We supply drives to robot builders and want a two-stage cycloidal (RV) reducer, frame 20E, for one joint of an industrial robot, sold with a servo motor flange but no motor.
We are a gear and drive maker with our own machine shop. We have no profile grinder.

1. Ratio 121. Output torque 167 N m at 15 rpm, 412 N m while accelerating, 833 N m in an emergency stop. Short moves run at up to 45 rpm.
2. It carries the arm without further bearings: 3,900 N thrust and 882 N m tilting moment.
3. Backlash at the output: 1 arcminute at most.
4. It takes a 750 W servo motor of 2.39 N m: shaft 19 mm, 35 or 40 mm long; pilot 70 h7; four M6 screws on a 90 mm circle. Versions for other motors will follow in small lots on the same core.
5. The robot's casting has sixteen M6 threads on a 135 mm circle round a 125 mm opening, through which the motor passes. Bolts go in from the output side. We may ask for local recesses and access holes in the casting.
6. The arm has six M10 bolts: two opposite each other on a 65 mm circle, and four on a 72 mm circle, 35 degrees to each side of those. It centres on a 105 mm rim. Its plate closes and seals the output end, has a central relief 40 mm wide and 3 mm deep, and can take a grease plug.
7. At most 160 mm across, 120 mm long and 7.5 kg. Cables pass outside the joint.
8. The motor-side shaft seal can be changed with the reducer still bolted in the robot. Indoor use, 0 to 40 °C, with dust and oil mist.
9. 12,000 a year, at a making cost of 280 euros at most. Profile grinding is bought outside, so a piece may leave us for it only once, as its last cutting step.

---

**What the joint asks of each stage**

At ratio 121, 167 N m at the output is 1.38 N m at the motor before losses. If 81 per cent gets through, the motor gives 1.7 N m, within its 2.39. Accelerating at 412 N m takes 4.2 N m, and the drive must be limited to that. An emergency stop sends 833 / 121 = 6.9 N m back to the motor shaft. At 45 rpm the input turns at 5,445 rpm.

I split the ratio as 1 + 40 × 3: forty pins in the housing, 39 lobes on the discs, and a 3:1 gear stage in front. Cables pass outside, so the centre can be solid and the pinion sits there.

**Two cranks, because of the arm's bolts**

Three cranks would share the load better. But each crank carries a gear 42.75 mm across at 27.5 mm from the axis, and its pocket opens into the output face. The arm's bolts leave room for such pockets only at two opposite places; a third, at 120 degrees, would cut into an M10 hole. So there are two cranks.

The pinion has 11 teeth of module 1.25 and the gears 33. With 12 and 36 teeth the cranks would move out to 30 mm, and the thinnest wall between a disc's bearing bore and its lobes would drop from 6.6 to 4.1 mm. Eleven teeth would be undercut, so the pinion gets a profile shift of +0.4 and the gears -0.4, which keeps the centres at 27.5 mm.

**Where the arcminute goes**

The gears' tooth play is 0.1 mm. At a gear's pitch radius of 20.6 mm that is 17 arcminutes, but the second stage divides it by a little over 40, leaving 0.41. Grinding the gear teeth would therefore buy little, and the cost aim rules it out: they are hobbed, then carburised and left. The spline between gear and crank adds 0.09.

The accuracy goes into the lobes. With a throw of 0.9 mm the pins act on a disc at a lever of 0.9 × 39 = 35.1 mm. Play of 0.002 mm on each driving flank gives 0.004 / 35.1 rad, or 0.39 arcminutes. The sum is 0.9. A throw of 0.6 mm would raise both this play and the lobe forces by half.

I have such flanks form-ground after hardening. We finish the discs and the housing in every other respect, and both go out once, last of all, for lobes and grooves. The pins are bought 4 mm rollers in grades of 0.002 mm, which trim the fit.

Two discs, half a turn apart, balance each other's orbit. They are one part number. The second must be fitted turned by 180 degrees or its lobes hit the pins, so each has a timing hole, and the two holes go beside opposite cranks.

**Carrying the arm**

Two angular contact ball bearings, 90 × 115 × 13, stand either side of the discs. Their centres are only 33 mm apart. Back to back at 40 degrees, their lines of action meet the axis 33 + 102.5 × tan 40° = 119 mm apart, so 882 N m becomes 7.4 kN on each. Face to face the span would be 53 mm and the load 16.6 kN. Ribs on the outer rings also keep the pins and discs in place.

The carrier is in two halves, joined by six 16 mm posts through the discs. I make the posts in one piece with the output half; loose pillars would add six more joints. The discs' holes are 18.5 mm, which leaves 0.35 mm beyond the orbit. At the emergency stop half the torque crosses to the rear half: 416 N m / (6 × 33 mm) = 2.1 kN a post, and about 60 MPa in bending if all six share. Four M8 screws clamp the halves. Two taper pins could carry the torque alone, at 6.4 kN and 120 MPa in shear. One pin stands 1 mm nearer the axis, so the pair goes together one way only.

Both halves are forged 42CrMo4 at 32 HRC, and their bearing seats are ground with the pair pinned together. Tightening the screws preloads the main bearings and the four tapered crank bearings; a ground shim and two ground spacers set how much.

The housing is sand-cast ductile iron, which gives the flange and the bearing ring near shape. Discs, cranks, gears and pinion are 16MnCr5, carburised, because needles, pins or teeth run on them.

**The motor end**

An adapter closes the rear and a separate plate takes the motor. One piece would be simpler, but the shoulder behind the input bearing would then shut in both bearing and seal until the joint was unbolted. As it is, the plate passes through the casting's 125 mm opening, the input shaft follows, and the seal comes out toward the motor. Another motor of like size needs only another plate and coupling. Both flange pieces are turned from 6061 bar, so small lots need no tooling. Their 545 cm³ weigh 1.5 kg; in iron they would weigh 3.9 kg and break the mass limit.

The coupling clamps the motor shaft with one M5 screw. At 9 kN of pull and 0.12 friction it holds 2 × 0.12 × 9 kN × 9.5 mm = 20.5 N m against 6.9. The pinion shaft is a separate piece, keyed and pressed in, so the slit clamp need not be carburised with it. One ball bearing carries the coupling and floats endwise by 0.3 mm, since the motor shaft places it. The input seal's lip runs at 8 m/s at top speed, and I choose FKM to stand the heat; the slow output seal is nitrile.

The sixteen robot bolts bear on the iron flange and clamp the adapter against the casting. At 13 kN each that is about 60 MPa on the aluminium, and friction holds 0.12 × 208 kN × 67.5 mm = 1,680 N m, twice the emergency stop.

**Putting it together**

The rear half gets its bearings first. The housing goes over it, then the two cranks with both discs. The forty greased pins slide in between discs and grooves, and the front half closes the stack. Taper pins, screws, gears with their marks in line, circlips and output seal follow. The motor end is built separately and offered up while the pinion is turned into mesh. There are no cables or hoses. The unit ships with a film of grease. Once the arm has closed the gear pocket, about 140 cm³ goes in at the adapter's port while air leaves at the arm's plug.

**Check against the brief**

1. Ratio: met, 121. Rated and accelerating torque: the motor suffices with its drive limited to 4.2 N m; bearing life is to be worked out from the loads, then tested. Emergency stop: missed, and this is the weak spot. One eccentric can see 416 N m / 55 mm = 7.6 kN from the torque and half of 416 N m / 35.1 mm = 5.9 kN from the lobes, 13.5 kN in all, before the lobes' radial share. I estimate the needle bearing's static capacity at about 14 kN. Each tapered crank bearing takes 833 N m / (4 × 27.5 mm) = 7.6 kN before its share of the lobe forces, and I estimate its static capacity at about 10 kN. A shock in a joint that holds up an arm calls for at least 1.5 times the full load, which neither bearing has. Before release the needles and the tapered bearings must be made longer and the discs wider, and the stop must then be tested. For 1.5 × 13.5 = 20.3 kN the needles must grow from 7.8 to at least 11.3 mm, so the two discs take 7 of the 12.5 mm of length still free. At about 80 g a millimetre that adds 0.56 kg, nearly all of the 0.6 kg still free. The lobes' radial share and the longer tapered bearings come on top, so metal must come off elsewhere. The final lengths have still to be worked out from the full loads and the bearing makers' static capacities. The model still has the shorter needles and tapered bearings and the narrower discs. 45 rpm: not shown. It needs 5,445 rpm, but 750 W at 2.39 N m means a rated speed of about 3,000, so the motor's top speed and its torque there must be checked; heating to be tested.
2. Thrust and moment: the 7.4 kN and the thrust must be set against the chosen bearings' ratings, then tested.
3. Backlash: 0.9 arcminutes by calculation at nominal sizes, only after form grinding. Another 0.001 mm on each flank adds 0.2 and breaks the limit, so each unit is to be tested and, if over, must get thicker pins.
4. Motor: met for both shafts; the bore ends 41.5 mm from the motor face. Two close spigots centre the motor. I estimate 0.054 mm off axis with every tolerance at its limit, a little over the 0.05 I want. The adapter's socket must therefore be held in position to 0.01 mm instead of 0.025, which takes off 0.0075. Other motors: met for shafts up to 19 mm on motors that pass the casting's opening; others are still to be checked.
5. Casting: met for the bolt circle and the opening, with a 122 mm plate in 125 mm. Recesses for two adapter screw heads and a way for the clamp screw's key must still be asked of the robot builder, as the brief allows.
6. Arm: met for bolts, rim and relief. Sealing is to be tested, because outside the gear pockets the carrier's face is only 1.3 mm wide. The pinion stands 1 mm proud, inside the 3 mm relief. The unit can't be filled before the arm is on.
7. Size: met as drawn, 145 mm across and 107.5 mm long. Mass: 6.9 kg by estimate. With the longer bearings and wider discs it will pass 7.5 kg unless metal comes off elsewhere, and the length must be checked again.
8. Seal change: met. Dust and oil mist: to be tested. 0 to 40 °C: not shown; cold starting and heating are to be tested at those limits.
9. Cost: not costed, so the 280 euros aren't shown; all pieces, outside grinding and assembly must be priced before release. Unground gear teeth, one part number each for discs, cranks and gears, and bought pins serve it. One outside visit, last: met for discs and housing. 12,000 a year: our machine hours and the grinder's capacity are still to be worked out.

design.py (build123d, millimetres) builds the pieces and their assembly, and ends with product, the parts list, where each made piece names the folder of its shop programs. Its other words: bodies: what moves as one, the first standing still; joins: how the copies of a body hold; joints: a tree, each at 0 in the pose drawn; flexible: thin and springy; loops: pins that close a linkage; couples: gears, screws, belts and cables; order: each copy with the way it comes from, and how far; show: about six seconds of the product at work; stands: false if it is held, hung or bolted down; mounted: what a wall, door or bench holds; planet: wheels on a carrier; part_of: the larger machine; carries: the load of its use; yearly: how many are made in a year; spec: the ratings, loads, sizes and flows of such a product; tools: tool points with their payload; tolerances: datums, sizes and fits that matter, by piece. Part 1 of 2:

FILE: design.py
"""Two-stage cycloidal (RV) reducer for a robot joint: frame 20E, ratio 121, with a flange for a 750 W servo motor."""

from math import acos, atan, atan2, cos, degrees, hypot, pi, radians, sin, sqrt, tan

from build123d import *


# ---- First stage: pinion and two spur gears
MODULE, PRESSURE_ANGLE, SHIFT, PINION_TEETH = 1.25, 20, 0.4, 11
BACKLASH = 0.05  # off each wheel's teeth, which are carburised after hobbing instead of ground
GEAR_TEETH, GEAR_T = 33, 6
MARK_R, MARK_D, MARK_DEPTH = 17, 2, 0.6  # timing mark: those of the two gears point the same way
CRANK_R = MODULE * (PINION_TEETH + GEAR_TEETH) / 2
PINION_D = MODULE * (PINION_TEETH + 2 + 2 * SHIFT)
GEAR_D = MODULE * (GEAR_TEETH + 2 - 2 * SHIFT)
# Crank spline: after DIN 5480 W12 x 1 x 10, with the flank angle and depth of a 25 degree gear hob
SPLINE_MODULE, SPLINE_TEETH, SPLINE_ANGLE, SPLINE_SHIFT, SPLINE_D = 1, 10, 25, 0.35, 11.8
SPLINE_BORE, SPLINE_MAJOR, SPLINE_PLAY = 10, 12.1, 0.005  # a transition fit on the flanks: the gear taps on

# ---- Second stage: two discs on a ring of pins
PINS, PIN_D, PIN_L, PIN_CHAMFER, PIN_CIRCLE, THROW = 40, 4, 19.8, 0.3, 100, 0.9  # DIN 5402-3 rollers, sold in grades of 0.002
LOBES = PINS - 1
BAND_H, BAND_D = 20, 100.2  # the housing's grooved band
DISC_T = 9.8
# Lobes and pin grooves are sent out last of all to be form-ground. Backlash is then 0.9 arcminutes: lobes 0.39, gears 0.41, splines 0.09
LOBE_PLAY, TIP_PLAY = 0.002, 0.01  # on the driving flanks, and at tips and roots; trimmed by the grade of the pins
TIMING_D, TIMING_R, TIMING_ANGLE = 3, 40, 27  # timing hole: those of the two discs lie beside opposite cranks
FLANK_SHARE = sqrt(1 - (2 * THROW * PINS / PIN_CIRCLE) ** 2)  # of a radial shift, on the driving flanks
LOBE_SHIFT = (TIP_PLAY - LOBE_PLAY) / (1 - FLANK_SHARE)
SHAFT_WAY, POST_WAY = 22, 18.5
RATIO = 1 + PINS * GEAR_TEETH // PINION_TEETH

# ---- Bought bearings, seals and rings
MAIN_BORE, MAIN_OD, MAIN_W, MAIN_STEP, MAIN_BALL, MAIN_BALLS = 90, 115, 13, 0.5, 7, 36  # 71818 envelope
TAPER_BORE, TAPER_OD, TAPER_W, CONE_W, CUP_W, TAPER_ROLLERS = 12, 28, 10, 9, 8, 14
CAGE_BORE, CAGE_OD, CAGE_W, NEEDLES, NEEDLE_L = 20, 26, 9.8, 16, 7.8  # a cage runs 0.2 under its nominal width
WASHER_D, WASHER_T = 26, 1  # AS 1226
BALL_BORE, BALL_OD, BALL_W, BALL_LAND = 30, 47, 9, 42  # 6906
TRACK_D, INPUT_SEAL_OD = 28, 40  # DIN 3760: the input bearing and its circlip pass clear over this seal's track
SEAL_OD, SEAL_W, SEAL_SINK, SEAL_MARKS, SEAL_MARK_R, SEAL_MARK_ANGLE = 119, 7, 0.2, 10, 56.5, 4
SEAL_MARK = (1.8, 4, 0.6)  # moulded pockets: across, along, deep
LIP_GRIP, SEAL_GRIP = 0.3, 0.25  # the lip on its track, a side; the rubber case over its bore, after ISO 6194
MAIN_SEAT, JOURNAL_D = MAIN_BORE + 0.025, TAPER_BORE + 0.014  # m5
MAIN_HOUSING = MAIN_OD + 0.01  # H6: the outer rings slide home under their preload
CUP_SEAT = TAPER_OD - 0.02  # N6: any play here would be backlash at the output
BALL_SEAT, BALL_HOUSING = BALL_BORE + 0.005, BALL_OD + 0.025  # k5 and G7: the C3 bearing keeps its clearance, and its outer ring floats
INPUT_FLOAT = 0.3  # the input bearing's end play, for the motor shaft places the coupling
ORING_BORE, ORING_CORD = 120, 2
# Circlips: groove diameter, groove width, thickness, back, lug, plier hole
GEAR_CLIP = (11.4, 1.1, 1, 1.8, 3.3, 1.7)  # DIN 471 12 x 1, groove 11.5 h11
BORE_CLIP = (29.4, 1.3, 1.2, 2.9, 4.8, 2)  # DIN 472 28 x 1.2
INPUT_CLIP = (28.6, 1.6, 1.5, 3.5, 5, 2)  # DIN 471 30 x 1.5
SHIM_BORE, SHIM_T, SPACER_BORE, SPACER_D, SPACER_T = 90.5, 1, 21.6, 27.8, 1.3  # each is ground to the preload of its own bearings

# ---- Threads: major diameter, pitch, clearance hole, counterbore
M5, M6, M8, M10 = (5, 0.8, 5.5, 9), (6, 1, 6.6, 11), (8, 1.25, 9, 14), (10, 1.5, 11, 18)
BREAK, LEAD_IN, SLIDE_IN = 0.3, 0.5, 0.8  # chamfers: a broken edge, a seat's lead-in, a seal's lead-in
SPIGOT_PLAY = 0.01
RELIEF_W, RELIEF_DEPTH = 2, 0.5  # at each ground shoulder

# ---- Pin housing
FLANGE_D, FLANGE_T, SPIGOT_D, SPIGOT_H, SPIGOT_FILLET = 145, 20, 123, 24.5, 0.8
# The robot's M6 bolts go in from the output side. Their heads bear on the iron flange, and the adapter's whole shoulder
# lies on the robot's casting, at 60 MPa; the casting clears the heads of the two adapter screws
BOLTS, BOLT_CIRCLE, BOLT_SINK = 16, 135, 7.6
WIDE_SINK, WIDE_SINK_ANGLES = 8.8, (225, 337.5, 90)
TIE_ANGLE = -1.5 * 360 / BOLTS  # two tapped holes hold the adapter
REGISTER_D, REGISTER_H, TAIL_D, TAIL_H = 124, 5.5, 120, 10.5
REGISTER_FIT = REGISTER_D - SPIGOT_PLAY  # 124 h5
ORING_GROOVE_D, ORING_GROOVE_W, ORING_LAND = 120.9, 2.7, 0.8
BAND_Z = 2.5  # above the flange's rear face

# ---- Output carrier and hold flange: a matched pair, screwed and pinned together before their bearing seats are ground
CARRIER_D, CARRIER_H, CARRIER_CHAMFER = 105, 26.5, 1.2
POCKET_D, RECESS_D, RECESS_CHAMFER, POCKET_BLEND = 45, 32, 1.5, 1.5
POCKET_DEPTH = 11.5
OUTPUT_MID_R, OUTPUT_SIDE_R, OUTPUT_SPREAD, OUTPUT_SINK = 32.5, 36, 35, 10.6
OUTPUT_DEPTH = 17
POST_D, POST_H, POST_R, POST_SPREAD, POST_THREAD = 16, BAND_H + 2 * MAIN_STEP, 33, 40, 18.5
DOWEL_D, DOWEL_L, DOWEL_TAPER, DOWEL_GRIP, DOWEL_DEPTH = 8, 24, 1 / 50, 0.01, 14  # ISO 8736 taper pins, drawn by an M5 screw
DOWEL_OFFSET = 1  # one pin stands nearer the axis, so the pair goes together one way only
HOLD_D, HOLD_RIM, HOLD_SINK, CARRIER_SCREW_L = 98, 4, 9, 25
HOLD_RECESS_D, HOLD_RECESS_DEPTH = 32, 3  # room for the coupling's shoulder, and a way for the grease
HOLD_H = HOLD_RIM + SHIM_T + MAIN_W - MAIN_STEP

# ---- Crankshaft, from the plane between its eccentrics
CAM_W, CAM_NECK_D, CAM_NECK_W = BAND_H / 2, 17.6, 0.9
CONE_END = CAM_W + WASHER_T + CONE_W
JOURNAL_END, SPLINE_Z, SPLINE_NECK_D, NECK_FILLET = 19.5, 27.5, 8.1, 0.6
GEAR_Z, CRANK_TOP, CRANK_CENTRE = 26.5, 36, 5
DRIVE_D, DRIVE_L, FLAT_R, FLAT_L = 11, 4, 4, 3.5  # the tail's flat is the datum of both eccentrics and of the spline
CRANK_END = CONE_END + DRIVE_L
DOT_R, DOT_D, DOT_DEPTH = 4, 1.2, 0.35  # marks the spline tooth on the front throw, which the gear's mark lines up with
GEAR_HUB_D, GEAR_HUB_H, GEAR_HUB_FILLET, GEAR_MOUTH = 16, GEAR_Z - CONE_END, 1, 12.6  # the hub stands on the bearing's cone

# ---- Input: pinion shaft and clamp coupling
PINION_TOP, PINION_CONE, PINION_CONE_D, PINION_CENTRE = 107.5, 0.8, 12, 7
PINION_W, NECK_D, NECK_L, STEM_D, STUB_D, STUB_L, STUB_GRIP = 12.5, 11.4, 12, 16, 12, 13, 0.02
STUB_LEAD_L, STUB_LEAD_PLAY = 2.5, 0.04  # the stub's end slips in, and the key finds its way before the press grips
KEY_W, KEY_L, KEY_SEAT, KEY_WAY, KEY_DROP = 4, 8, 2.5, 1.8, 8  # DIN 6885 A
KEY_SEAT_W = KEY_W - 0.02  # P9 in the shaft
MOTOR_SHAFT_D, MOTOR_BORE_L = 19, 37.5  # 80-frame servo motor, shaft 19 x 35 or 19 x 40
HUB_D, HUB_H, COLLAR_D, COLLAR_TOP, LAND_TOP, TRACK_TOP, NOSE_D, COUPLING_H = 41, 11, 34, 15, 27.2, 39.5, 20, 54
NOSE_FILLET, STEM_CONE = 0.8, 4
TRACK_FOOT = LAND_TOP + (BALL_BORE - TRACK_D) / 2
STUB_FLOOR = COUPLING_H - STUB_L - 1
KEYWAY_L, RUN_OUT_D = 11.5, 4.2  # the keyway runs out into a side hole, which also lets the air out of the press fit
SLIT_W, SLIT_PAST, CLAMP_R, CLAMP_SEAT, CLAMP_SCREW_L = 1.5, 5, 13.5, 6, 16
CLAMP_Z = HUB_H / 2
BALANCE_R, BALANCE_H, BALANCE_ANGLE = 16.5, HUB_H + SLIT_W, 193  # a flat on the hub offsets the slits and the screw's counterbore

# ---- Adapter and motor plate
ADAPTER_H, PLATE_D, PLATE_H, TIE_SCREW_L = 37, 122, 20, 50
PORT_DROP, PORT_ANGLE, PORT_SINK, PLUG_DEPTH, PLUG_L = 8.5, 236.25, 8.6, 4, 6
FLOOR_T, FLOOR_FILLET, RIB_D, RIB_T, SOCKET_D, PLATE_BORE = 20.5, 2, 36, 1, 60, 43
PILOT_D, PILOT_DEPTH, MOTOR_CIRCLE, MOTOR_THREAD = 70, 4, 90, 12  # 80-frame servo motor, pilot 70 h7, 4 x M6 on 90
PILOT_FIT = PILOT_D + 0.05  # F7: the motor centres itself on the clamped coupling before its screws are tightened
PLATE_CIRCLE, PLATE_SINK, PLATE_SCREW_L, PLATE_THREAD = 104, 7, 25, 13.5
KEYHOLE_D, KEYHOLE_SPOT, KEYHOLE_FACE, KEYHOLE_THREAD = 6.8, 11, 57, 9  # way for the clamp screw's key

# ---- Heights above the motor face
Z_FLANGE = PLATE_H + ADAPTER_H
Z_MID = Z_FLANGE + BAND_Z + BAND_H / 2
Z_CARRIER = Z_MID + POST_H / 2
Z_HOLD = Z_MID - POST_H / 2 - HOLD_H
Z_COUPLING = PILOT_DEPTH
Z_BALL = Z_COUPLING + COLLAR_TOP
Z_PINION = Z_COUPLING + COUPLING_H
Z_PORT = Z_FLANGE - PORT_DROP
Z_KEYHOLE = Z_COUPLING + CLAMP_Z
HOUSING_TOP = FLANGE_T + SPIGOT_H
SEAL_FLOOR = HOUSING_TOP - SEAL_SINK - SEAL_W
PINION_H = PINION_TOP - Z_PINION
CUP_BACK = CAM_W + WASHER_T + TAPER_W  # from the mid plane to the far face of a tapered bearing
CARRIER_GROOVE_Z = CUP_BACK + BORE_CLIP[2] - BORE_CLIP[1] - POST_H / 2  # the preload holds each circlip against its groove's outer wall
HOLD_GROOVE_Z = Z_MID - CUP_BACK - SPACER_T - BORE_CLIP[2] - Z_HOLD
PLATE_TOP = Z_BALL + BALL_W
SOCKET_DEPTH = PLATE_TOP + INPUT_FLOAT - PLATE_H
STEM_TOP = PINION_H - PINION_W - NECK_L - STEM_CONE
SEAT_RELIEFS_Z = (BAND_Z - RELIEF_W, BAND_Z + BAND_H)

OUTPUT_ANGLE = 19.25
CRANK_ANGLE = -PINS * OUTPUT_ANGLE % 360  # on the carrier
INPUT_ANGLE = RATIO * OUTPUT_ANGLE % 360


def polar(radius, angle):
    return radius * cos(radians(angle)), radius * sin(radians(angle))


def dowel_hole(height):
    """The diameter of a taper pin's hole at that height above the joint between the carrier's halves."""
    return DOWEL_D - DOWEL_GRIP + (DOWEL_L / 2 - height) * DOWEL_TAPER


# ---- Hole patterns
CRANKS = [polar(CRANK_R, a) for a in (0, 180)]
DOWEL_POSTS = [polar(POST_R, a) for a in (90, 270)]
DOWELS = [polar(POST_R, 90), polar(POST_R - DOWEL_OFFSET, 270)]
SCREW_POSTS = [polar(POST_R, a + s) for a in (90, 270) for s in (-POST_SPREAD, POST_SPREAD)]
OUTPUT_HOLES = [polar(OUTPUT_SIDE_R if s else OUTPUT_MID_R, a + s) for a in (90, 270) for s in (-OUTPUT_SPREAD, 0, OUTPUT_SPREAD)]
BOLT_HOLES = [polar(BOLT_CIRCLE / 2, 360 * k / BOLTS) for k in range(BOLTS)]
WIDE_SINKS = [polar(BOLT_CIRCLE / 2, a) for a in WIDE_SINK_ANGLES]
TIE_HOLES = [polar(BOLT_CIRCLE / 2, TIE_ANGLE + a) for a in (0, 180)]
PIN_PLACES = [polar(PIN_CIRCLE / 2, 360 * k / PINS) for k in range(PINS)]
PLATE_HOLES = [polar(PLATE_CIRCLE / 2, a) for a in range(0, 360, 90)]
MOTOR_HOLES = [polar(MOTOR_CIRCLE / 2, a) for a in range(45, 360, 90)]
TIMING_HOLE = polar(TIMING_R, TIMING_ANGLE)

# ---- Turned outlines, each from the bottom up: (diameter, height), with a chamfer, or "R" and a radius, at that corner
HOUSING_OUTSIDE = [
    (TAIL_D, -TAIL_H, LEAD_IN), (TAIL_D, -REGISTER_H), (REGISTER_FIT, -REGISTER_H, LEAD_IN), (REGISTER_FIT, 0),
    (FLANGE_D, 0, BREAK), (FLANGE_D, FLANGE_T, BREAK), (SPIGOT_D, FLANGE_T, "R", SPIGOT_FILLET), (SPIGOT_D, HOUSING_TOP, BREAK)]
HOUSING_INSIDE = [
    (MAIN_HOUSING, -TAIL_H, LEAD_IN), (MAIN_HOUSING, BAND_Z), (BAND_D, BAND_Z), (BAND_D, BAND_Z + BAND_H), (MAIN_HOUSING, BAND_Z + BAND_H),
    (MAIN_HOUSING, SEAL_FLOOR, LEAD_IN), (SEAL_OD, SEAL_FLOOR), (SEAL_OD, HOUSING_TOP, BREAK)]
CARRIER_OUTSIDE = [
    (MAIN_SEAT, 0, LEAD_IN), (MAIN_SEAT, MAIN_W - MAIN_STEP), (CARRIER_D, MAIN_W - MAIN_STEP, BREAK), (CARRIER_D, CARRIER_H, CARRIER_CHAMFER)]
CARRIER_INSIDE = [
    (SHAFT_WAY, 0), (SHAFT_WAY, CARRIER_H - POCKET_DEPTH), (RECESS_D, CARRIER_H - POCKET_DEPTH), (RECESS_D, CARRIER_H, RECESS_CHAMFER)]
HOLD_OUTSIDE = [(HOLD_D, 0, LEAD_IN), (HOLD_D, HOLD_RIM, BREAK), (MAIN_SEAT, HOLD_RIM), (MAIN_SEAT, HOLD_H, LEAD_IN)]
HOLD_INSIDE = [(HOLD_RECESS_D, 0, BREAK), (HOLD_RECESS_D, HOLD_RECESS_DEPTH), (SHAFT_WAY, HOLD_RECESS_DEPTH, LEAD_IN), (SHAFT_WAY, HOLD_H, LEAD_IN)]
CRANK_OUTSIDE = [
    (DRIVE_D, -CRANK_END, BREAK), (DRIVE_D, -CONE_END), (JOURNAL_D, LEAD_IN - CONE_END), (JOURNAL_D, JOURNAL_END - LEAD_IN),
    (SPLINE_D, JOURNAL_END), (SPLINE_D, CRANK_TOP, BREAK)]
GEAR_HUB = [(GEAR_HUB_D, -GEAR_HUB_H, BREAK), (GEAR_HUB_D, 0, "R", GEAR_HUB_FILLET), (2 * GEAR_HUB_D, 0)]
PINION_OUTSIDE = [
    (STUB_D - STUB_LEAD_PLAY, -STUB_L, LEAD_IN), (STUB_D - STUB_LEAD_PLAY, STUB_LEAD_L - STUB_L), (STUB_D + STUB_GRIP, STUB_LEAD_L + BREAK - STUB_L),
    (STUB_D + STUB_GRIP, 0), (STEM_D, 0, BREAK), (STEM_D, STEM_TOP),
    (NECK_D, PINION_H - PINION_W - NECK_L), (NECK_D, PINION_H - PINION_W), (PINION_D, PINION_H - PINION_W),
    (PINION_D, PINION_H - PINION_CONE), (PINION_CONE_D, PINION_H)]
COUPLING_OUTSIDE = [
    (HUB_D, 0, LEAD_IN), (HUB_D, HUB_H, BREAK), (COLLAR_D, HUB_H), (COLLAR_D, COLLAR_TOP), (BALL_SEAT, COLLAR_TOP), (BALL_SEAT, LAND_TOP),
    (TRACK_D, TRACK_FOOT), (TRACK_D, TRACK_TOP, SLIDE_IN), (NOSE_D, TRACK_TOP, "R", NOSE_FILLET), (NOSE_D, COUPLING_H, LEAD_IN)]
ADAPTER_OUTSIDE = [(FLANGE_D, 0, LEAD_IN), (FLANGE_D, ADAPTER_H, BREAK)]
ADAPTER_INSIDE = [
    (SOCKET_D, 0, LEAD_IN), (SOCKET_D, SOCKET_DEPTH), (INPUT_SEAL_OD, SOCKET_DEPTH, SLIDE_IN), (INPUT_SEAL_OD, FLOOR_T - RIB_T), (RIB_D, FLOOR_T - RIB_T),
    (RIB_D, FLOOR_T), (REGISTER_D, FLOOR_T, "R", FLOOR_FILLET), (REGISTER_D, ADAPTER_H, SLIDE_IN)]
PLATE_OUTSIDE = [(PLATE_D, 0, LEAD_IN), (PLATE_D, PLATE_H, BREAK), (SOCKET_D - SPIGOT_PLAY, PLATE_H), (SOCKET_D - SPIGOT_PLAY, PLATE_TOP, LEAD_IN)]
PLATE_INSIDE = [
    (PILOT_FIT, 0, LEAD_IN), (PILOT_FIT, PILOT_DEPTH), (PLATE_BORE, PILOT_DEPTH, LEAD_IN), (PLATE_BORE, Z_BALL, BREAK), (BALL_HOUSING, Z_BALL), (BALL_HOUSING, PLATE_TOP, LEAD_IN)]


def trace(outline):
    """A closed outline with its corners worked out: (radius, height, centre of the arc that ends there or None)."""
    corners, points = [Vector(c[0] / 2, c[1]) for c in outline], []
    for k, (corner, (_, _, *edge)) in enumerate(zip(corners, outline)):
        if not edge:
            points.append((corner.X, corner.Y, None))
            continue
        back, on = (corners[k - 1] - corner).normalized(), (corners[(k + 1) % len(corners)] - corner).normalized()
        half, rounded = acos(back.dot(on)) / 2, edge[0] == "R"
        leg = edge[1] / tan(half) if rounded else edge[0]
        start, end, centre = corner + back * leg, corner + on * leg, corner + (back + on).normalized() * (leg / cos(half))
        points += [(start.X, start.Y, None), (end.X, end.Y, (centre.X, centre.Y) if rounded else None)]
    return points


def half_section(outside, inside=None):
    """The sketch on XZ between two outlines, or between one outline and the axis."""
    points = trace(outside + (inside or [(0, outside[0][1]), (0, outside[-1][1])])[::-1])
    with BuildSketch(Plane.XZ) as section:
        with BuildLine():
            for (r0, z0, _), (r1, z1, centre) in zip(points, points[1:] + points[:1]):
                if centre:
                    left = (r0 - centre[0]) * (z1 - centre[1]) > (z0 - centre[1]) * (r1 - centre[0])
                    RadiusArc((r0, z0), (r1, z1), hypot(r0 - centre[0], z0 - centre[1]) * (-1 if left else 1))
                else:
                    Line((r0, z0), (r1, z1))
        make_face()
    return section.sketch


def band(bore, outside, z, width):
    """The half section of a plain ring or groove."""
    return half_section([(outside, z), (outside, z + width)], [(bore, z), (bore, z + width)])


def relief(d, z, way):
    """The outline of a grinding relief, from the seat to its shoulder at z; way is 1 if the seat lies above the shoulder."""
    root = d - 2 * RELIEF_DEPTH
    return [(d + 2 * RELIEF_DEPTH, z + way * 1.4 * RELIEF_W), (root, z + way * 0.6 * RELIEF_W), (root, z, "R", RELIEF_DEPTH), (d + 2 * RELIEF_DEPTH, z)]


def relief_section(d, z, way):
    outline = relief(d, z, way)
    return half_section(outline[:2], outline[:1:-1])


def flank(module, teeth, pressure_angle, shift, thinning, root_d, tip_d):
    """One involute flank from root to tip: (radius, degrees from the tooth's middle)."""
    angle = radians(pressure_angle)
    base = module * teeth / 2 * cos(angle)
    at_base = (pi / 2 + 2 * shift * tan(angle) - thinning / module) / teeth + tan(angle) - angle
    start = max(base, root_d / 2)
    radii = [start + (tip_d / 2 - start) * (k / 6) ** 1.5 for k in range(7)]
    return [(r, degrees(at_base - tan(acos(base / r)) + acos(base / r))) for r in radii]


def toothed(module, teeth, pressure_angle, shift, thinning, tip_d, root_d=None):
    """The outline of an involute wheel, with a tooth on +X."""
    root = (root_d or module * (teeth - 2.5 + 2 * shift)) / 2
    side, pitch = flank(module, teeth, pressure_angle, shift, thinning, 2 * root, tip_d), 360 / teeth
    with BuildSketch() as wheel:
        with BuildLine():
            for at in (k * pitch for k in range(teeth)):
                for way in (-1, 1):
                    Spline([polar(r, at + way * a) for r, a in side])
                    if side[0][0] > root:
                        Line(polar(root, at + way * side[0][1]), polar(side[0][0], at + way * side[0][1]))
                ThreePointArc([polar(tip_d / 2, at + way * side[-1][1]) for way in (-1, 0, 1)])
                ThreePointArc([polar(root, at + a) for a in (side[0][1], pitch / 2, pitch - side[0][1])])
        make_face()
    return wheel.sketch


def lobe_point(turn, offset=0):
    """The disc's outline, a shortened epicycloid less the pin's radius; turn counts lobes from the root on +X."""
    t, radius = 2 * pi * turn / LOBES, PIN_CIRCLE / 2 - LOBE_SHIFT
    normal = atan2(radius * sin(t) - THROW * PINS * sin(PINS * t), radius * cos(t) - THROW * PINS * cos(PINS * t))
    inward = PIN_D / 2 + TIP_PLAY - LOBE_SHIFT - offset
    return (radius * cos(t) - THROW * cos(PINS * t) - inward * cos(normal), radius * sin(t) - THROW * sin(PINS * t) - inward * sin(normal))


def taper_hole(mouth, end):
    """The room of a taper pin between two heights above the joint, with a lead-in at its mouth."""
    with BuildPart() as hole:
        revolve(half_section([(dowel_hole(mouth) + 2 * BREAK, mouth), (dowel_hole(mouth + BREAK), mouth + BREAK), (dowel_hole(end), end)]), Axis.Z)
    return hole.part


# ======== Made pieces

def make_pin_housing():
    with BuildPart() as housing:
        revolve(half_section(HOUSING_OUTSIDE, HOUSING_INSIDE), Axis.Z)
        revolve(band(ORING_GROOVE_D, FLANGE_D, -ORING_LAND - ORING_GROOVE_W, ORING_GROOVE_W), Axis.Z, mode=Mode.SUBTRACT)
        for z in SEAT_RELIEFS_Z:
            revolve(band(BAND_D, MAIN_OD + RELIEF_DEPTH, z, RELIEF_W), Axis.Z, mode=Mode.SUBTRACT)
        # Pin grooves, with a lead-in at both ends
        for face in (Plane.XY.offset(BAND_Z + BAND_H), Plane.XY.rotated((180, 0, 0)).offset(-BAND_Z)):
            with Locations(face), Locations(PIN_PLACES):
                Cone(PIN_D / 2 - BREAK, PIN_D / 2 + BREAK, 2 * BREAK, align=(Align.CENTER, Align.CENTER, Align.MAX), mode=Mode.SUBTRACT)
        with BuildSketch(Plane.XY.offset(BAND_Z)):
            with Locations(PIN_PLACES):
                Circle(PIN_D / 2)
        extrude(amount=BAND_H, mode=Mode.SUBTRACT)
        with Locations(Plane.XY.offset(FLANGE_T)):
            with Locations(BOLT_HOLES):
                CounterSinkHole(M6[2] / 2, BOLT_SINK / 2, FLANGE_T, 90)
            with Locations(WIDE_SINKS):
                CounterSinkHole(M6[2] / 2, WIDE_SINK / 2, FLANGE_T, 90)
            with Locations(TIE_HOLES):
                CounterSinkHole(M6[0] / 2, BOLT_SINK / 2, FLANGE_T, 90)
    return housing.part


def make_output_carrier():
    with BuildPart() as carrier:
        revolve(half_section(CARRIER_OUTSIDE, CARRIER_INSIDE), Axis.Z)
        revolve(relief_section(MAIN_SEAT, MAIN_W - MAIN_STEP, -1), Axis.Z, mode=Mode.SUBTRACT)
        # Six posts reach through the discs
        with BuildSketch():
            with Locations(SCREW_POSTS + DOWEL_POSTS):
                Circle(POST_D / 2)
        extrude(amount=-POST_H)
        chamfer(carrier.edges().group_by(Axis.Z)[0], LEAD_IN)
        # Gear pocket, open to the grease: the robot's arm closes and seals it
        with BuildSketch(Plane.XY.offset(CARRIER_H)) as pocket:
            Circle(RECESS_D / 2)
            with Locations(CRANKS):
                Circle(POCKET_D / 2)
            fillet([v for v in pocket.vertices() if abs(v.Y) > POCKET_BLEND], POCKET_BLEND)
        extrude(amount=-POCKET_DEPTH, mode=Mode.SUBTRACT)
        # Seats and circlip grooves of the crank bearings, in line with the hold flange's
        with Locations(Plane.XY.rotated((180, 0, 0))), Locations(CRANKS):
            CounterSinkHole(CUP_SEAT / 2, CUP_SEAT / 2 + BREAK, CARRIER_H, 90)
        with BuildSketch(Plane.XY.offset(CARRIER_GROOVE_Z)):
            with Locations(CRANKS):
                Circle(BORE_CLIP[0] / 2)
        extrude(amount=BORE_CLIP[1], mode=Mode.SUBTRACT)
        # Output face: 6 x M10
        with Locations(Plane.XY.offset(CARRIER_H)), Locations(OUTPUT_HOLES):
            CounterSinkHole(M10[0] / 2, OUTPUT_SINK / 2, OUTPUT_DEPTH + 2 * M10[1], 90)
        # Screws and dowels in the posts
        with Locations(Plane.XY.rotated((180, 0, 0)).offset(POST_H)):
            with Locations(SCREW_POSTS):
                CounterSinkHole(M8[0] / 2, M8[0] / 2 + BREAK, POST_THREAD + 2 * M8[1], 90)
        with Locations(Plane.XY.offset(-POST_H)), Locations(DOWELS):
            add(taper_hole(0, DOWEL_DEPTH), mode=Mode.SUBTRACT)
    return carrier.part


def make_hold_flange():
    with BuildPart() as flange:
        revolve(half_section(HOLD_OUTSIDE, HOLD_INSIDE), Axis.Z)
        revolve(relief_section(MAIN_SEAT, HOLD_RIM, 1), Axis.Z, mode=Mode.SUBTRACT)
        with Locations(Plane.XY.offset(HOLD_H)):
            with Locations(CRANKS):
                CounterSinkHole(CUP_SEAT / 2, CUP_SEAT / 2 + BREAK, HOLD_H, 90)
        with BuildSketch(Plane.XY.offset(HOLD_GROOVE_Z)):
            with Locations(CRANKS):
                Circle(BORE_CLIP[0] / 2)
        extrude(amount=BORE_CLIP[1], mode=Mode.SUBTRACT)
        with Locations(Plane.XY.rotated((180, 0, 0))):
            with Locations(SCREW_POSTS):
                CounterBoreHole(M8[2] / 2, M8[3] / 2, HOLD_SINK)
        with Locations(Plane.XY.offset(HOLD_H)), Locations(DOWELS):
            add(taper_hole(-HOLD_H, 0), mode=Mode.SUBTRACT)
    return flange.part


def make_cycloid_disc():
    with BuildPart() as disc:
        with BuildSketch():
            with BuildLine():
                for lobe in range(LOBES):
                    Spline([lobe_point(lobe + (1 - cos(pi * k / 20)) / 2) for k in range(21)])
            make_face()
            Circle(SHAFT_WAY / 2, mode=Mode.SUBTRACT)
            with Locations(SCREW_POSTS + DOWEL_POSTS):
                Circle(POST_WAY / 2, mode=Mode.SUBTRACT)
            with Locations(TIMING_HOLE):
                Circle(TIMING_D / 2, mode=Mode.SUBTRACT)
        extrude(amount=DISC_T)
        # Lead-in for the pins, which are fed in after the discs
        chamfer([edge for face in disc.faces().filter_by(Plane.XY) for edge in face.outer_wire().edges()], BREAK)
        for face in (Plane.XY.offset(DISC_T), Plane.XY.rotated((180, 0, 0))):
            with Locations(face), Locations(CRANKS):
                CounterSinkHole(CAGE_OD / 2, CAGE_OD / 2 + BREAK, DISC_T, 90)
    return disc.part


def make_crankshaft():
    with BuildPart() as crank:
        revolve(half_section(CRANK_OUTSIDE), Axis.Z)
        for way in (1, -1):
            revolve(relief_section(JOURNAL_D, way * CAM_W, way), Axis.Z, mode=Mode.SUBTRACT)
        # Two eccentrics half a turn apart, with a grinding relief between them
        Cylinder(CAM_NECK_D / 2, CAM_NECK_W)
        for way in (1, -1):
            with BuildSketch(Plane.XY.offset(way * CAM_NECK_W / 2)):
                with Locations((way * THROW, 0)):
                    Circle(CAGE_BORE / 2)
            extrude(amount=way * (CAM_W - CAM_NECK_W / 2))
        chamfer([e for e in crank.edges().filter_by(GeomType.CIRCLE) if abs(e.radius - CAGE_BORE / 2) < 0.01 and abs(e.center().Z) > CAM_W / 2], BREAK)
        # Neck for the hob's run-out
        revolve(half_section([(2 * SPLINE_D, JOURNAL_END), (2 * SPLINE_D, SPLINE_Z)], [(SPLINE_NECK_D, JOURNAL_END, "R", NECK_FILLET), (SPLINE_NECK_D, SPLINE_Z)]), Axis.Z, mode=Mode.SUBTRACT)
        # Spline and circlip groove
        with BuildSketch(Plane.XY.offset(SPLINE_Z)):
            Circle(SPLINE_D)
            add(toothed(SPLINE_MODULE, SPLINE_TEETH, SPLINE_ANGLE, SPLINE_SHIFT, 0, SPLINE_D + 0.2), mode=Mode.SUBTRACT)
        extrude(amount=CRANK_TOP - SPLINE_Z, mode=Mode.SUBTRACT)
        revolve(band(GEAR_CLIP[0], 2 * SPLINE_D, GEAR_Z + GEAR_T, GEAR_CLIP[1]), Axis.Z, mode=Mode.SUBTRACT)
        # Centre holes
        for end in (Plane.XY.offset(CRANK_TOP), Plane.XY.rotated((180, 0, 0)).offset(CRANK_END)):
            with Locations(end):
                Cone(0, CRANK_CENTRE / 2, CRANK_CENTRE / 2, align=(Align.CENTER, Align.CENTER, Align.MAX), mode=Mode.SUBTRACT)
        # Datum flat, square to the throws, and timing dot
        with Locations((FLAT_R, 0, -CRANK_END)):
            Box(DRIVE_D, DRIVE_D, FLAT_L, align=(Align.MIN, Align.CENTER, Align.MIN), mode=Mode.SUBTRACT)
        with Locations((DOT_R, 0, CRANK_TOP)):
            Cone(0, DOT_D / 2, DOT_DEPTH, align=(Align.CENTER, Align.CENTER, Align.MAX), mode=Mode.SUBTRACT)
    return crank.part


def make_spur_gear():
    with BuildPart() as gear:
        extrude(toothed(MODULE, GEAR_TEETH, PRESSURE_ANGLE, -SHIFT, BACKLASH, GEAR_D), GEAR_T)
        revolve(half_section([*GEAR_HUB, (GEAR_HUB_D, GEAR_T / 2)]), Axis.Z)
        with Locations(Plane.XY.rotated((180, 0, 0)).offset(GEAR_HUB_H)):
            CounterSinkHole(SPLINE_BORE / 2 - BREAK, GEAR_MOUTH / 2, GEAR_HUB_H, 90)
        # Splined bore, one space timed to the tooth on +X
        spline = toothed(SPLINE_MODULE, SPLINE_TEETH, SPLINE_ANGLE, SPLINE_SHIFT, -SPLINE_PLAY, SPLINE_MAJOR, SPLINE_BORE)
        extrude(spline, GEAR_T + GEAR_HUB_H, both=True, mode=Mode.SUBTRACT)
        with Locations((MARK_R, 0, GEAR_T)):
            Cone(0, MARK_D / 2, MARK_DEPTH, align=(Align.CENTER, Align.CENTER, Align.MAX), mode=Mode.SUBTRACT)
    return gear.part


def make_pinion_shaft():
    with BuildPart() as shaft:
        revolve(half_section(PINION_OUTSIDE), Axis.Z)
        revolve(relief_section(STUB_D + STUB_GRIP, 0, -1), Axis.Z, mode=Mode.SUBTRACT)
        with BuildSketch(Plane.XY.offset(PINION_H - PINION_W)):
            Circle(PINION_D)
            add(toothed(MODULE, PINION_TEETH, PRESSURE_ANGLE, SHIFT, BACKLASH, PINION_D + 0.1), mode=Mode.SUBTRACT)
        extrude(amount=PINION_W, mode=Mode.SUBTRACT)
        with Locations((0, 0, PINION_H)):
            Cone(0, PINION_CENTRE / 2, PINION_CENTRE / 2, align=(Align.CENTER, Align.CENTER, Align.MAX), mode=Mode.SUBTRACT)
        # Seat of the key
        with BuildSketch(Plane((STUB_D / 2 - KEY_SEAT, 0, -KEY_DROP), x_dir=(0, 0, 1), z_dir=(1, 0, 0))):
            SlotOverall(KEY_L, KEY_SEAT_W)
        extrude(amount=KEY_W, mode=Mode.SUBTRACT)
    return shaft.part


def make_input_coupling():
    with BuildPart() as coupling:
        revolve(half_section(COUPLING_OUTSIDE), Axis.Z)
        revolve(relief_section(BALL_SEAT, COLLAR_TOP, 1), Axis.Z, mode=Mode.SUBTRACT)
        revolve(band(INPUT_CLIP[0], HUB_D, COLLAR_TOP + BALL_W, INPUT_CLIP[1]), Axis.Z, mode=Mode.SUBTRACT)
        # Bores for the motor shaft and the pinion shaft; the web between them keeps the grease in
        with Locations(Plane.XY.rotated((180, 0, 0))):
            CounterSinkHole(MOTOR_SHAFT_D / 2, MOTOR_SHAFT_D / 2 + LEAD_IN, MOTOR_BORE_L, 90)
        with Locations((0, 0, COUPLING_H)):
            CounterSinkHole(STUB_D / 2, STUB_D / 2 + LEAD_IN, STUB_L + 1, 90)
        for floor in (MOTOR_BORE_L, STUB_FLOOR):
            fillet(coupling.edges().filter_by_position(Axis.Z, floor - 0.01, floor + 0.01).filter_by(GeomType.CIRCLE), LEAD_IN)
        # Keyway and its run-out
        with Locations((0, 0, COUPLING_H)):
            Box(STUB_D / 2 + KEY_WAY, KEY_W, KEYWAY_L, align=(Align.MIN, Align.CENTER, Align.MAX), mode=Mode.SUBTRACT)
        with Locations(radial(0, NOSE_D / 2, COUPLING_H - KEYWAY_L)):
            Hole(RUN_OUT_D / 2, NOSE_D / 2)
        # Clamp: one slit along the hub, one across the neck behind it to beyond the axis, and an M5 screw
        with Locations((-SLIT_PAST, 0, HUB_H)):
            Box(HUB_D, 2 * HUB_D, SLIT_W, align=(Align.MIN, Align.CENTER, Align.MIN), mode=Mode.SUBTRACT)
        Box(HUB_D, SLIT_W, HUB_H, align=(Align.MIN, Align.CENTER, Align.MIN), mode=Mode.SUBTRACT)
        with Locations(Plane((CLAMP_R, HUB_D / 2, CLAMP_Z), z_dir=(0, 1, 0))):
            CounterBoreHole(M5[2] / 2, M5[3] / 2, HUB_D / 2 - CLAMP_SEAT, HUB_D / 2)
            Hole(M5[0] / 2)
        # Balancing flat
        with PolarLocations(BALANCE_R, 1, BALANCE_ANGLE):
            Box(HUB_D, HUB_D, BALANCE_H, align=(Align.MIN, Align.CENTER, Align.MIN), mode=Mode.SUBTRACT)
    return coupling.part


def make_main_shim():
    with BuildPart() as shim:
        with BuildSketch():
            Circle(HOLD_D / 2)
            Circle(SHIM_BORE / 2, mode=Mode.SUBTRACT)
        extrude(amount=SHIM_T)
    return shim.part


def make_crank_spacer():
    with BuildPart() as spacer:
        with BuildSketch():
            Circle(SPACER_D / 2)
            Circle(SPACER_BORE / 2, mode=Mode.SUBTRACT)
        extrude(amount=SPACER_T)
    return spacer.part


def radial(angle, radius, z):
    """A plane at that radius and height, facing away from the axis."""
    return Plane((*polar(radius, angle), z), z_dir=(*polar(1, angle), 0))


def make_adapter():
    """The input seal comes out toward the motor once the motor plate is off, so the joint stays bolted in the robot."""
    with BuildPart() as adapter:
        revolve(half_section(ADAPTER_OUTSIDE, ADAPTER_INSIDE), Axis.Z)
        # The flange's bolts pass right through
        with Locations(BOLT_HOLES + TIE_HOLES):
            Hole(M6[2] / 2)
        with Locations(Plane.XY.rotated((180, 0, 0))), Locations(PLATE_HOLES):
            CounterSinkHole(M6[0] / 2, M6[0] / 2 + BREAK, PLATE_THREAD + 2 * M6[1], 90)
        # Grease port: the other end of the grease's way is the gear pocket, beyond all bearings, discs and gears
        with Locations(radial(PORT_ANGLE, FLANGE_D / 2, ADAPTER_H - PORT_DROP)):
            CounterSinkHole(M8[0] / 2, PORT_SINK / 2, (FLANGE_D - TAIL_D) / 2, 90)
    return adapter.part


def make_motor_plate():
    """It holds both the motor and the input bearing, so no joint lies between their seats."""
    with BuildPart() as plate:
        revolve(half_section(PLATE_OUTSIDE, PLATE_INSIDE), Axis.Z)
        # Motor face
        with Locations(Plane.XY.rotated((180, 0, 0))):
            with Locations(MOTOR_HOLES):
                CounterSinkHole(M6[0] / 2, M6[0] / 2 + BREAK, MOTOR_THREAD + 2 * M6[1], 90)
            with Locations(PLATE_HOLES):
                CounterBoreHole(M6[2] / 2, M6[3] / 2, PLATE_SINK)
        # Way for the key to the clamp screw, tapped for a plug
        with Locations(Plane((CLAMP_R, PLATE_D / 2, Z_KEYHOLE), z_dir=(0, 1, 0))):
            CounterBoreHole(M8[0] / 2, KEYHOLE_SPOT / 2, PLATE_D / 2 - KEYHOLE_FACE, PLATE_D / 2 - KEYHOLE_FACE + KEYHOLE_THREAD)
            Hole(KEYHOLE_D / 2, PLATE_D / 2)
    return plate.part


# ======== Bought pieces

def make_ring_pin():
    with BuildPart() as pin:
        revolve(half_section([(PIN_D, 0, PIN_CHAMFER), (PIN_D, PIN_L, PIN_CHAMFER)]), Axis.Z)
    return pin.part


def make_main_outer_ring():
    """Its tall rib, at z = 0, keeps the pins and discs in place."""
    pitch, width = (MAIN_BORE + MAIN_OD) / 2, MAIN_W - MAIN_STEP
    with BuildPart() as ring:
        revolve(half_section([(MAIN_OD, 0, 0.6), (MAIN_OD, width, BREAK)],
                             [(pitch - 6, 0), (pitch - 6, 1.5), (pitch + 1, 2), (pitch + 1, 4), (pitch + 6.6, MAIN_W / 2), (pitch + 6.6, width)]), Axis.Z)
        with Locations((0, 0, MAIN_W / 2)):
            Torus(pitch / 2, MAIN_BALL / 2 + 0.02, mode=Mode.SUBTRACT)
    return ring.part


def make_main_inner_ring():
    """Its balls are one with it and their cage is left out"""
    pitch = (MAIN_BORE + MAIN_OD) / 2
    with BuildPart() as ring:
        revolve(half_section([(pitch - 8, MAIN_STEP), (pitch - 6.4, MAIN_W / 2), (pitch - 1.5, 9.6), (pitch - 1.5, MAIN_W)],
                             [(MAIN_BORE, MAIN_STEP, BREAK), (MAIN_BORE, MAIN_W, 0.6)]), Axis.Z)
        with Locations((0, 0, MAIN_W / 2)):
            Torus(pitch / 2, MAIN_BALL / 2 - 0.25, mode=Mode.SUBTRACT)
            with PolarLocations(pitch / 2, MAIN_BALLS, 180 / MAIN_BALLS):
                Sphere(MAIN_BALL / 2)
    return ring.part


def make_taper_cup():
    with BuildPart() as cup:
        revolve(half_section([(TAPER_OD, TAPER_W - CUP_W, BREAK), (TAPER_OD, TAPER_W, BREAK)], [(25.4, TAPER_W - CUP_W), (21.4, TAPER_W)]), Axis.Z)
    return cup.part


def make_taper_cone():
    """Its rollers are one with it and their cage is left out"""
    with BuildPart() as cone:
        revolve(half_section([(20, 0), (20, 1.4), (18.2, 1.4), (15.8, CONE_W)], [(TAPER_BORE, 0, BREAK), (TAPER_BORE, CONE_W, BREAK)]), Axis.Z)
        with Locations((0, 0, 5.2)), PolarLocations(10.12, TAPER_ROLLERS, 180 / TAPER_ROLLERS):
            Cone(1.85, 1.58, 6, rotation=(0, -11.5, 0))
    return cone.part


def make_needle_cage():
    """Its needles, graded to 0 to 0.002 tight, are one with it and 0.02 small"""
    pitch, needle = (CAGE_BORE + CAGE_OD) / 2, (CAGE_OD - CAGE_BORE) / 2
    with BuildPart() as cage:
        revolve(band(pitch - 1.8, pitch + 1.8, -CAGE_W / 2, CAGE_W), Axis.Z)
        with PolarLocations(pitch / 2, NEEDLES, 180 / NEEDLES):
            Cylinder(needle / 2 - 0.01, NEEDLE_L)
    return cage.part


def make_thrust_washer():
    with BuildPart() as washer:
        revolve(band(TAPER_BORE + 0.1, WASHER_D, 0, WASHER_T), Axis.Z)
    return washer.part


def make_input_inner_ring():
    with BuildPart() as ring:
        revolve(half_section([(BALL_BORE + 5, 0), (BALL_BORE + 5, BALL_W)], [(BALL_BORE, 0, 0.4), (BALL_BORE, BALL_W, 0.4)]), Axis.Z)
    return ring.part


def make_input_outer_ring():
    """Its balls and seals are one with it"""
    with BuildPart() as ring:
        revolve(half_section([(BALL_OD, 0, 0.4), (BALL_OD, BALL_W, 0.4)],
                             [(BALL_LAND, 0), (BALL_LAND, 0.5), (BALL_BORE + 5.1, 0.5), (BALL_BORE + 5.1, BALL_W - 0.5), (BALL_LAND, BALL_W - 0.5), (BALL_LAND, BALL_W)]), Axis.Z)
    return ring.part


def lip_seal_section(shaft, bore):
    """Type TC: the grease side is at z = 0, the dust lip at the top; its steel insert and garter spring are left out"""
    lip, outside = shaft - 2 * LIP_GRIP, bore + SEAL_GRIP
    return half_section(
        [(shaft + 1.6, 1), (shaft + 4.6, 1), (shaft + 4.6, 5), (outside - 3.2, 5), (outside - 3.2, 0), (outside, 0, LEAD_IN), (outside, SEAL_W, BREAK),
         (shaft + 5, SEAL_W), (shaft + 4.6, SEAL_W - 0.7), (shaft + 2.8, SEAL_W - 0.7), (shaft + 2.4, SEAL_W - 0.1)],
        [(lip, 2), (lip, 2.4), (shaft + 1.8, 4), (shaft + 1.8, 5.2), (shaft, SEAL_W - 0.6), (shaft, SEAL_W - 0.2)])


def make_output_seal():
    with BuildPart() as seal:
        revolve(lip_seal_section(CARRIER_D, SEAL_OD), Axis.Z)
        with BuildSketch(Plane.XY.offset(SEAL_W)):
            with PolarLocations(SEAL_MARK_R, SEAL_MARKS):
                Rectangle(*SEAL_MARK[:2])
        extrude(amount=-SEAL_MARK[2], mode=Mode.SUBTRACT)
    return seal.part


def make_input_seal():
    with BuildPart() as seal:
        revolve(lip_seal_section(TRACK_D, INPUT_SEAL_OD), Axis.Z)
    return seal.part


def make_o_ring():
    """Stretched into its groove; its cord, which is squeezed by 22 per cent, is left round"""
    with BuildPart() as ring:
        Torus((ORING_GROOVE_D + REGISTER_D) / 4, ORING_CORD / 2)
    return ring.part


def make_circlip(sizes, way):
    """way 1: DIN 471, on a shaft; way -1: DIN 472, in a bore. The gap is on +X."""
    groove, _, thickness, back, lug, hole = sizes
    seat = groove / 2
    eye = seat + way * lug / 2
    gap = degrees(atan((0.55 * lug + 0.5) / eye))
    with BuildPart() as clip:
        with BuildSketch():
            with Locations((-way * back / 4, 0)):
                Circle(seat + way * 0.75 * back)
            if way < 0:
                Circle(seat)
                with Locations((back / 4, 0)):
                    Circle(seat - 0.75 * back, mode=Mode.SUBTRACT)
            with PolarLocations(eye - way * 0.05, 2, -gap, 2 * gap, endpoint=True):
                Circle(lug / 2)
                Circle(hole / 2, mode=Mode.SUBTRACT)
            Circle(seat, mode=Mode.SUBTRACT if way > 0 else Mode.INTERSECT)
            Rectangle(groove, 2, align=(Align.MIN, Align.CENTER), mode=Mode.SUBTRACT)
        extrude(amount=thickness)
    return clip.part


def make_cap_screw(thread, length, knurls=0):
    """ISO 4762."""
    d = thread[0]
    head, key = {5: (8.5, 4), 6: (10, 5), 8: (13, 6)}[d]
    with BuildPart() as screw:
        revolve(half_section([(d, -length, 0.6), (d, 0), (head, 0), (head, d, d / 12)]), Axis.Z)
        with BuildSketch(Plane.XY.offset(d)):
            RegularPolygon(key / 2, 6, major_radius=False)
        extrude(amount=-0.55 * d, mode=Mode.SUBTRACT)
        if knurls:
            with BuildSketch(Plane.XY.offset(d)):
                with PolarLocations(head / 2, knurls):
                    RegularPolygon(0.15, 4)
            extrude(amount=-0.8 * d, mode=Mode.SUBTRACT)
    return screw.part


def make_plug():
    """ISO 4026."""
    with BuildPart() as plug:
        revolve(half_section([(M8[0], -PLUG_L, 0.6), (M8[0], 0, 0.6)]), Axis.Z)
        with BuildSketch():
            RegularPolygon(2, 6, major_radius=False)
        extrude(amount=-2.5, mode=Mode.SUBTRACT)
    return plug.part


def make_dowel():
    """ISO 8736, its thick end at z = 0 tapped for a puller."""
    with BuildPart() as dowel:
        revolve(half_section([(DOWEL_D + DOWEL_L * DOWEL_TAPER, 0, LEAD_IN), (DOWEL_D, DOWEL_L, LEAD_IN)]), Axis.Z)
        with Locations(Plane.XY.rotated((180, 0, 0))):
            Hole(M5[0] / 2, DOWEL_D)
    return dowel.part


def make_key():
    """DIN 6885 A."""
    with BuildPart() as key:
        with BuildSketch():
            SlotOverall(KEY_L, KEY_W)
        extrude(amount=KEY_W)
    return key.part

# ======== Places
FLIP = Rot(180, 0, 0)
ON_CARRIER = Rot(0, 0, OUTPUT_ANGLE)
ON_INPUT = Rot(0, 0, INPUT_ANGLE)
MID = Pos(0, 0, Z_MID)
BORES = [ON_CARRIER * Pos(x, y, Z_MID) * Rot(0, 0, 180 * k) for k, (x, y) in enumerate(CRANKS)]
ON_CRANKS = [ON_CARRIER * Pos(x, y, Z_MID) * Rot(0, 0, CRANK_ANGLE) for x, y in CRANKS]
SIDES = (Location(), Rot(0, 180, 0))  # the output side and the motor side of the mid plane
CAMS = [crank * side * Pos(THROW, 0, CAM_W / 2) for crank in ON_CRANKS for side in SIDES]
DISCS = [ON_CARRIER * Pos(*polar(way * THROW, CRANK_ANGLE), Z_MID + (way * CAM_W - DISC_T) / 2) * Rot(0, 0, 90 - 90 * way) for way in (1, -1)]

if __name__ == "__main__":
    pin, disc, crank, gear, spacer = make_ring_pin(), make_cycloid_disc(), make_crankshaft(), make_spur_gear(), make_crank_spacer()
    main_outer, main_inner, cup, cone = make_main_outer_ring(), make_main_inner_ring(), make_taper_cup(), make_taper_cone()
    cage, washer, plug, dowel = make_needle_cage(), make_thrust_washer(), make_plug(), make_dowel()
    gear_clip, bore_clip = make_circlip(GEAR_CLIP, 1), make_circlip(BORE_CLIP, -1)
    carrier_screw, plate_screw = make_cap_screw(M8, CARRIER_SCREW_L), make_cap_screw(M6, PLATE_SCREW_L)
    tie_screw = make_cap_screw(M6, TIE_SCREW_L, knurls=40)
    assembly = Compound(children=[
        Pos(0, 0, Z_FLANGE) * make_pin_housing(),  # Pin housing-1
        *[Pos(x, y, Z_MID - PIN_L / 2) * pin for x, y in PIN_PLACES],  # Ring pin
        *[MID * side * Pos(0, 0, BAND_H / 2) * main_outer for side in SIDES],  # Main bearing outer ring
        *[MID * side * Pos(0, 0, BAND_H / 2) * main_inner for side in SIDES],  # Main bearing inner ring
        Pos(0, 0, Z_FLANGE + SEAL_FLOOR) * Rot(0, 0, SEAL_MARK_ANGLE) * make_output_seal(),  # Output seal-1
        Pos(0, 0, Z_FLANGE - ORING_LAND - ORING_GROOVE_W / 2) * make_o_ring(),  # O-ring-1
        ON_CARRIER * Pos(0, 0, Z_CARRIER) * make_output_carrier(),  # Output carrier-1
        ON_CARRIER * Pos(0, 0, Z_HOLD) * make_hold_flange(),  # Hold flange-1
        Pos(0, 0, Z_HOLD + HOLD_RIM) * make_main_shim(),  # Main shim-1
        *[ON_CARRIER * Pos(x, y, Z_HOLD + HOLD_SINK) * FLIP * carrier_screw for x, y in SCREW_POSTS],  # Carrier screw
        *[ON_CARRIER * Pos(x, y, Z_HOLD + HOLD_H - DOWEL_L / 2) * dowel for x, y in DOWELS],  # Carrier dowel
        *[bore * side * Pos(0, 0, CAM_W + WASHER_T) * cup for bore in BORES for side in SIDES],  # Crank bearing cup
        *[bore * Pos(0, 0, -CUP_BACK - SPACER_T) * spacer for bore in BORES],  # Crank spacer
        *[bore * Pos(0, 0, z) * bore_clip for bore in BORES for z in (CUP_BACK, -CUP_BACK - SPACER_T - BORE_CLIP[2])],  # Bore circlip
        *[place * crank for place in ON_CRANKS],  # Crankshaft
        *[place * side * Pos(0, 0, CAM_W + WASHER_T) * cone for place in ON_CRANKS for side in SIDES],  # Crank bearing cone
        *[place * side * Pos(0, 0, CAM_W) * washer for place in ON_CRANKS for side in SIDES],  # Thrust washer
        *[place * cage for place in CAMS],  # Needle cage
        *[place * disc for place in DISCS],  # Cycloid disc
        *[place * Pos(0, 0, GEAR_Z) * gear for place in ON_CRANKS],  # Spur gear
        *[place * Pos(0, 0, GEAR_Z + GEAR_T) * Rot(0, 0, -55) * gear_clip for place in ON_CRANKS],  # Gear circlip
        ON_INPUT * Pos(0, 0, Z_PINION) * make_pinion_shaft(),  # Pinion shaft-1
        ON_INPUT * Pos(0, 0, Z_COUPLING) * make_input_coupling(),  # Input coupling-1
        ON_INPUT * Pos(STUB_D / 2 - KEY_SEAT, 0, Z_PINION - KEY_DROP) * Rot(0, 90, 0) * make_key(),  # Key-1
        ON_INPUT * Pos(CLAMP_R, CLAMP_SEAT, Z_KEYHOLE) * Rot(-90, 0, 0) * make_cap_screw(M5, CLAMP_SCREW_L),  # Clamp screw-1
        Pos(0, 0, Z_BALL) * make_input_inner_ring(),  # Input bearing inner ring-1
        Pos(0, 0, Z_BALL) * make_input_outer_ring(),  # Input bearing outer ring-1
        Pos(0, 0, Z_BALL + BALL_W) * make_circlip(INPUT_CLIP, 1),  # Input circlip-1
        Pos(0, 0, PLATE_H + FLOOR_T - RIB_T) * FLIP * make_input_seal(),  # Input seal-1
        Pos(0, 0, PLATE_H) * make_adapter(),  # Adapter-1
        Location() * make_motor_plate(),  # Motor plate-1
        *[Pos(x, y, PLATE_H) * FLIP * tie_screw for x, y in TIE_HOLES],  # Adapter screw
        *[Pos(x, y, PLATE_SINK) * FLIP * plate_screw for x, y in PLATE_HOLES],  # Plate screw
        radial(PORT_ANGLE, FLANGE_D / 2 - PLUG_DEPTH, Z_PORT).location * plug,  # Plug-1
        Pos(CLAMP_R, KEYHOLE_FACE, Z_KEYHOLE) * Rot(-90, 0, 0) * plug,  # Plug-2
    ])


def copies(name, *numbers):
    return [f"{name}-{n}" for n in numbers]


def put(names, way, travel):
    return {"put": names, "from": list(way), "travel": travel}


UP, DOWN = (0, 0, 1), (0, 0, -1)
MAIN_BEARING = "angular contact ball bearing 90x115x13, 40 degrees, RV main bearing"
CRANK_BEARING = "tapered roller bearing 12x28x10, class P4"
DISC_BEARING = "needle roller and cage bearing K20x26x10"
OUTPUT_SEAL = "radial shaft seal TC 105x119x7, NBR"

INPUT_BEARING = "deep groove ball bearing 6906-2RZ C3, 30x47x9"
CASE_STEEL = "case-hardening steel 16MnCr5"
CARRIER_STEEL = "alloy steel 42CrMo4"
RATED_TORQUE, PEAK_TORQUE, STOP_TORQUE = 167, 412, 833  # N m: at 15 rpm, while accelerating, and in an emergency stop
MOTOR_TORQUE = 2.39  # N m: a 750 W servo motor, whose drive must limit it to 4.2 for PEAK_TORQUE
THRUST, MOMENT = 3900, 882  # what the arm puts on the main bearings, still to be tested: N and N m
ANODISED = "#1c2a8a anodised aluminium"
LOCKED = "class 12.9, with locking patch DIN 267-28"

product = {
    "name": "RV cycloidal reducer for a robot joint, frame 20E, ratio 121, with servo motor flange",
    "yearly": 12000,
    "part_of": "industrial robot joint",
    "stands": False, "mounted": ["Pin housing-1"],  # in use it is bolted into the robot by its flange
    "pieces": {
        "Pin housing": {"folder": "pin_housing", "material": "ductile iron", "finish": "steel"},
        "Output carrier": {"folder": "output_carrier", "material": CARRIER_STEEL, "finish": "steel"},
        "Hold flange": {"folder": "hold_flange", "material": CARRIER_STEEL, "finish": "steel"},
        "Cycloid disc": {"folder": "cycloid_disc", "material": CASE_STEEL, "finish": "steel"},
        "Crankshaft": {"folder": "crankshaft", "material": CASE_STEEL, "finish": "steel"},
        "Spur gear": {"folder": "spur_gear", "material": CASE_STEEL, "finish": "steel"},
        "Pinion shaft": {"folder": "pinion_shaft", "material": CASE_STEEL, "finish": "steel"},
        "Input coupling": {"folder": "input_coupling", "material": "alloy steel 42CrMo4", "finish": "steel"},
        "Main shim": {"folder": "main_shim", "material": "steel C45", "finish": "steel"},
        "Crank spacer": {"folder": "crank_spacer", "material": "steel C45", "finish": "steel"},
        "Adapter": {"folder": "adapter", "material": "aluminium 6061-T6", "finish": ANODISED},
        "Motor plate": {"folder": "motor_plate", "material": "aluminium 6061-T6", "finish": ANODISED},
        "Ring pin": {"bought": f"hardened and ground needle roller DIN 5402-3 {PIN_D}x{PIN_L}, grade G2", "material": "bearing steel 100Cr6", "finish": "steel"},
        "Main bearing outer ring": {"bought": MAIN_BEARING, "material": "bearing steel 100Cr6", "finish": "steel"},
        "Main bearing inner ring": {"bought": MAIN_BEARING, "material": "bearing steel 100Cr6", "finish": "steel"},
        "Crank bearing cup": {"bought": CRANK_BEARING, "material": "bearing steel 100Cr6", "finish": "steel"},
        "Crank bearing cone": {"bought": CRANK_BEARING, "material": "bearing steel 100Cr6", "finish": "steel"},
        "Input bearing inner ring": {"bought": INPUT_BEARING, "material": "bearing steel 100Cr6", "finish": "steel", "grams": 16},
        "Input bearing outer ring": {"bought": INPUT_BEARING, "material": "bearing steel 100Cr6", "finish": "steel", "grams": 33},
        "Needle cage": {"bought": DISC_BEARING, "material": "bearing steel 100Cr6", "finish": "steel"},
        "Thrust washer": {"bought": "hardened thrust washer AS1226, 12x26x1", "material": "spring steel", "finish": "steel"},
        "Output seal": {"bought": OUTPUT_SEAL, "material": "rubber NBR", "finish": "#55575b rubber", "grams": 30},
        "Input seal": {"bought": f"radial shaft seal TC {TRACK_D}x{INPUT_SEAL_OD}x{SEAL_W}, FKM", "material": "rubber FKM", "finish": "black rubber", "grams": 7},
        "O-ring": {"bought": f"ORING {ORING_BORE}x{ORING_CORD}", "material": "rubber NBR", "finish": "black rubber"},
        "Gear circlip": {"bought": "circlip DIN 471 12x1", "material": "spring steel", "finish": "blackened steel", "flexible": True},
        "Bore circlip": {"bought": "circlip DIN 472 28x1.2", "material": "spring steel", "finish": "blackened steel", "flexible": True},
        "Input circlip": {"bought": "circlip DIN 471 30x1.5", "material": "spring steel", "finish": "blackened steel", "flexible": True},
        "Carrier screw": {"bought": f"ISO4762 M8x{CARRIER_SCREW_L} {LOCKED}", "finish": "blackened steel"},
        "Adapter screw": {"bought": f"ISO4762 M6x{TIE_SCREW_L} {LOCKED}", "finish": "blackened steel"},
        "Plate screw": {"bought": f"ISO4762 M6x{PLATE_SCREW_L} {LOCKED}", "finish": "blackened steel"},
        "Clamp screw": {"bought": f"ISO4762 M5x{CLAMP_SCREW_L} {LOCKED}", "finish": "blackened steel"},
        "Plug": {"bought": f"ISO4026 M8x{PLUG_L} with all-round sealing and locking coat DIN 267-28", "finish": "steel"},
        "Carrier dowel": {"bought": f"hardened taper pin with internal thread ISO 8736 {DOWEL_D}x{DOWEL_L}", "material": "bearing steel 100Cr6", "finish": "steel"},
        "Key": {"bought": f"parallel key DIN 6885 A {KEY_W}x{KEY_W}x{KEY_L}", "material": "steel C45", "finish": "steel"},
    },
    "bodies": {
        "housing": ["Pin housing-1"],
        "carrier": ["Output carrier-1", "Hold flange-1", "Main shim-1", *copies("Main bearing inner ring", 1, 2), *copies("Carrier screw", 1, 2, 3, 4),
                    *copies("Carrier dowel", 1, 2), *copies("Crank bearing cup", 1, 2, 3, 4), *copies("Crank spacer", 1, 2), *copies("Bore circlip", 1, 2, 3, 4)],
        "input shaft": ["Pinion shaft-1", "Input coupling-1", "Key-1", "Clamp screw-1", "Input bearing inner ring-1", "Input circlip-1"],
        **{f"crankshaft {n}": [f"Crankshaft-{n}", f"Spur gear-{n}", f"Gear circlip-{n}",
                               *[c for name in ("Crank bearing cone", "Thrust washer", "Needle cage") for c in copies(name, 2 * n - 1, 2 * n)]] for n in (1, 2)},
        "front disc": ["Cycloid disc-1"],
        "rear disc": ["Cycloid disc-2"],
    },
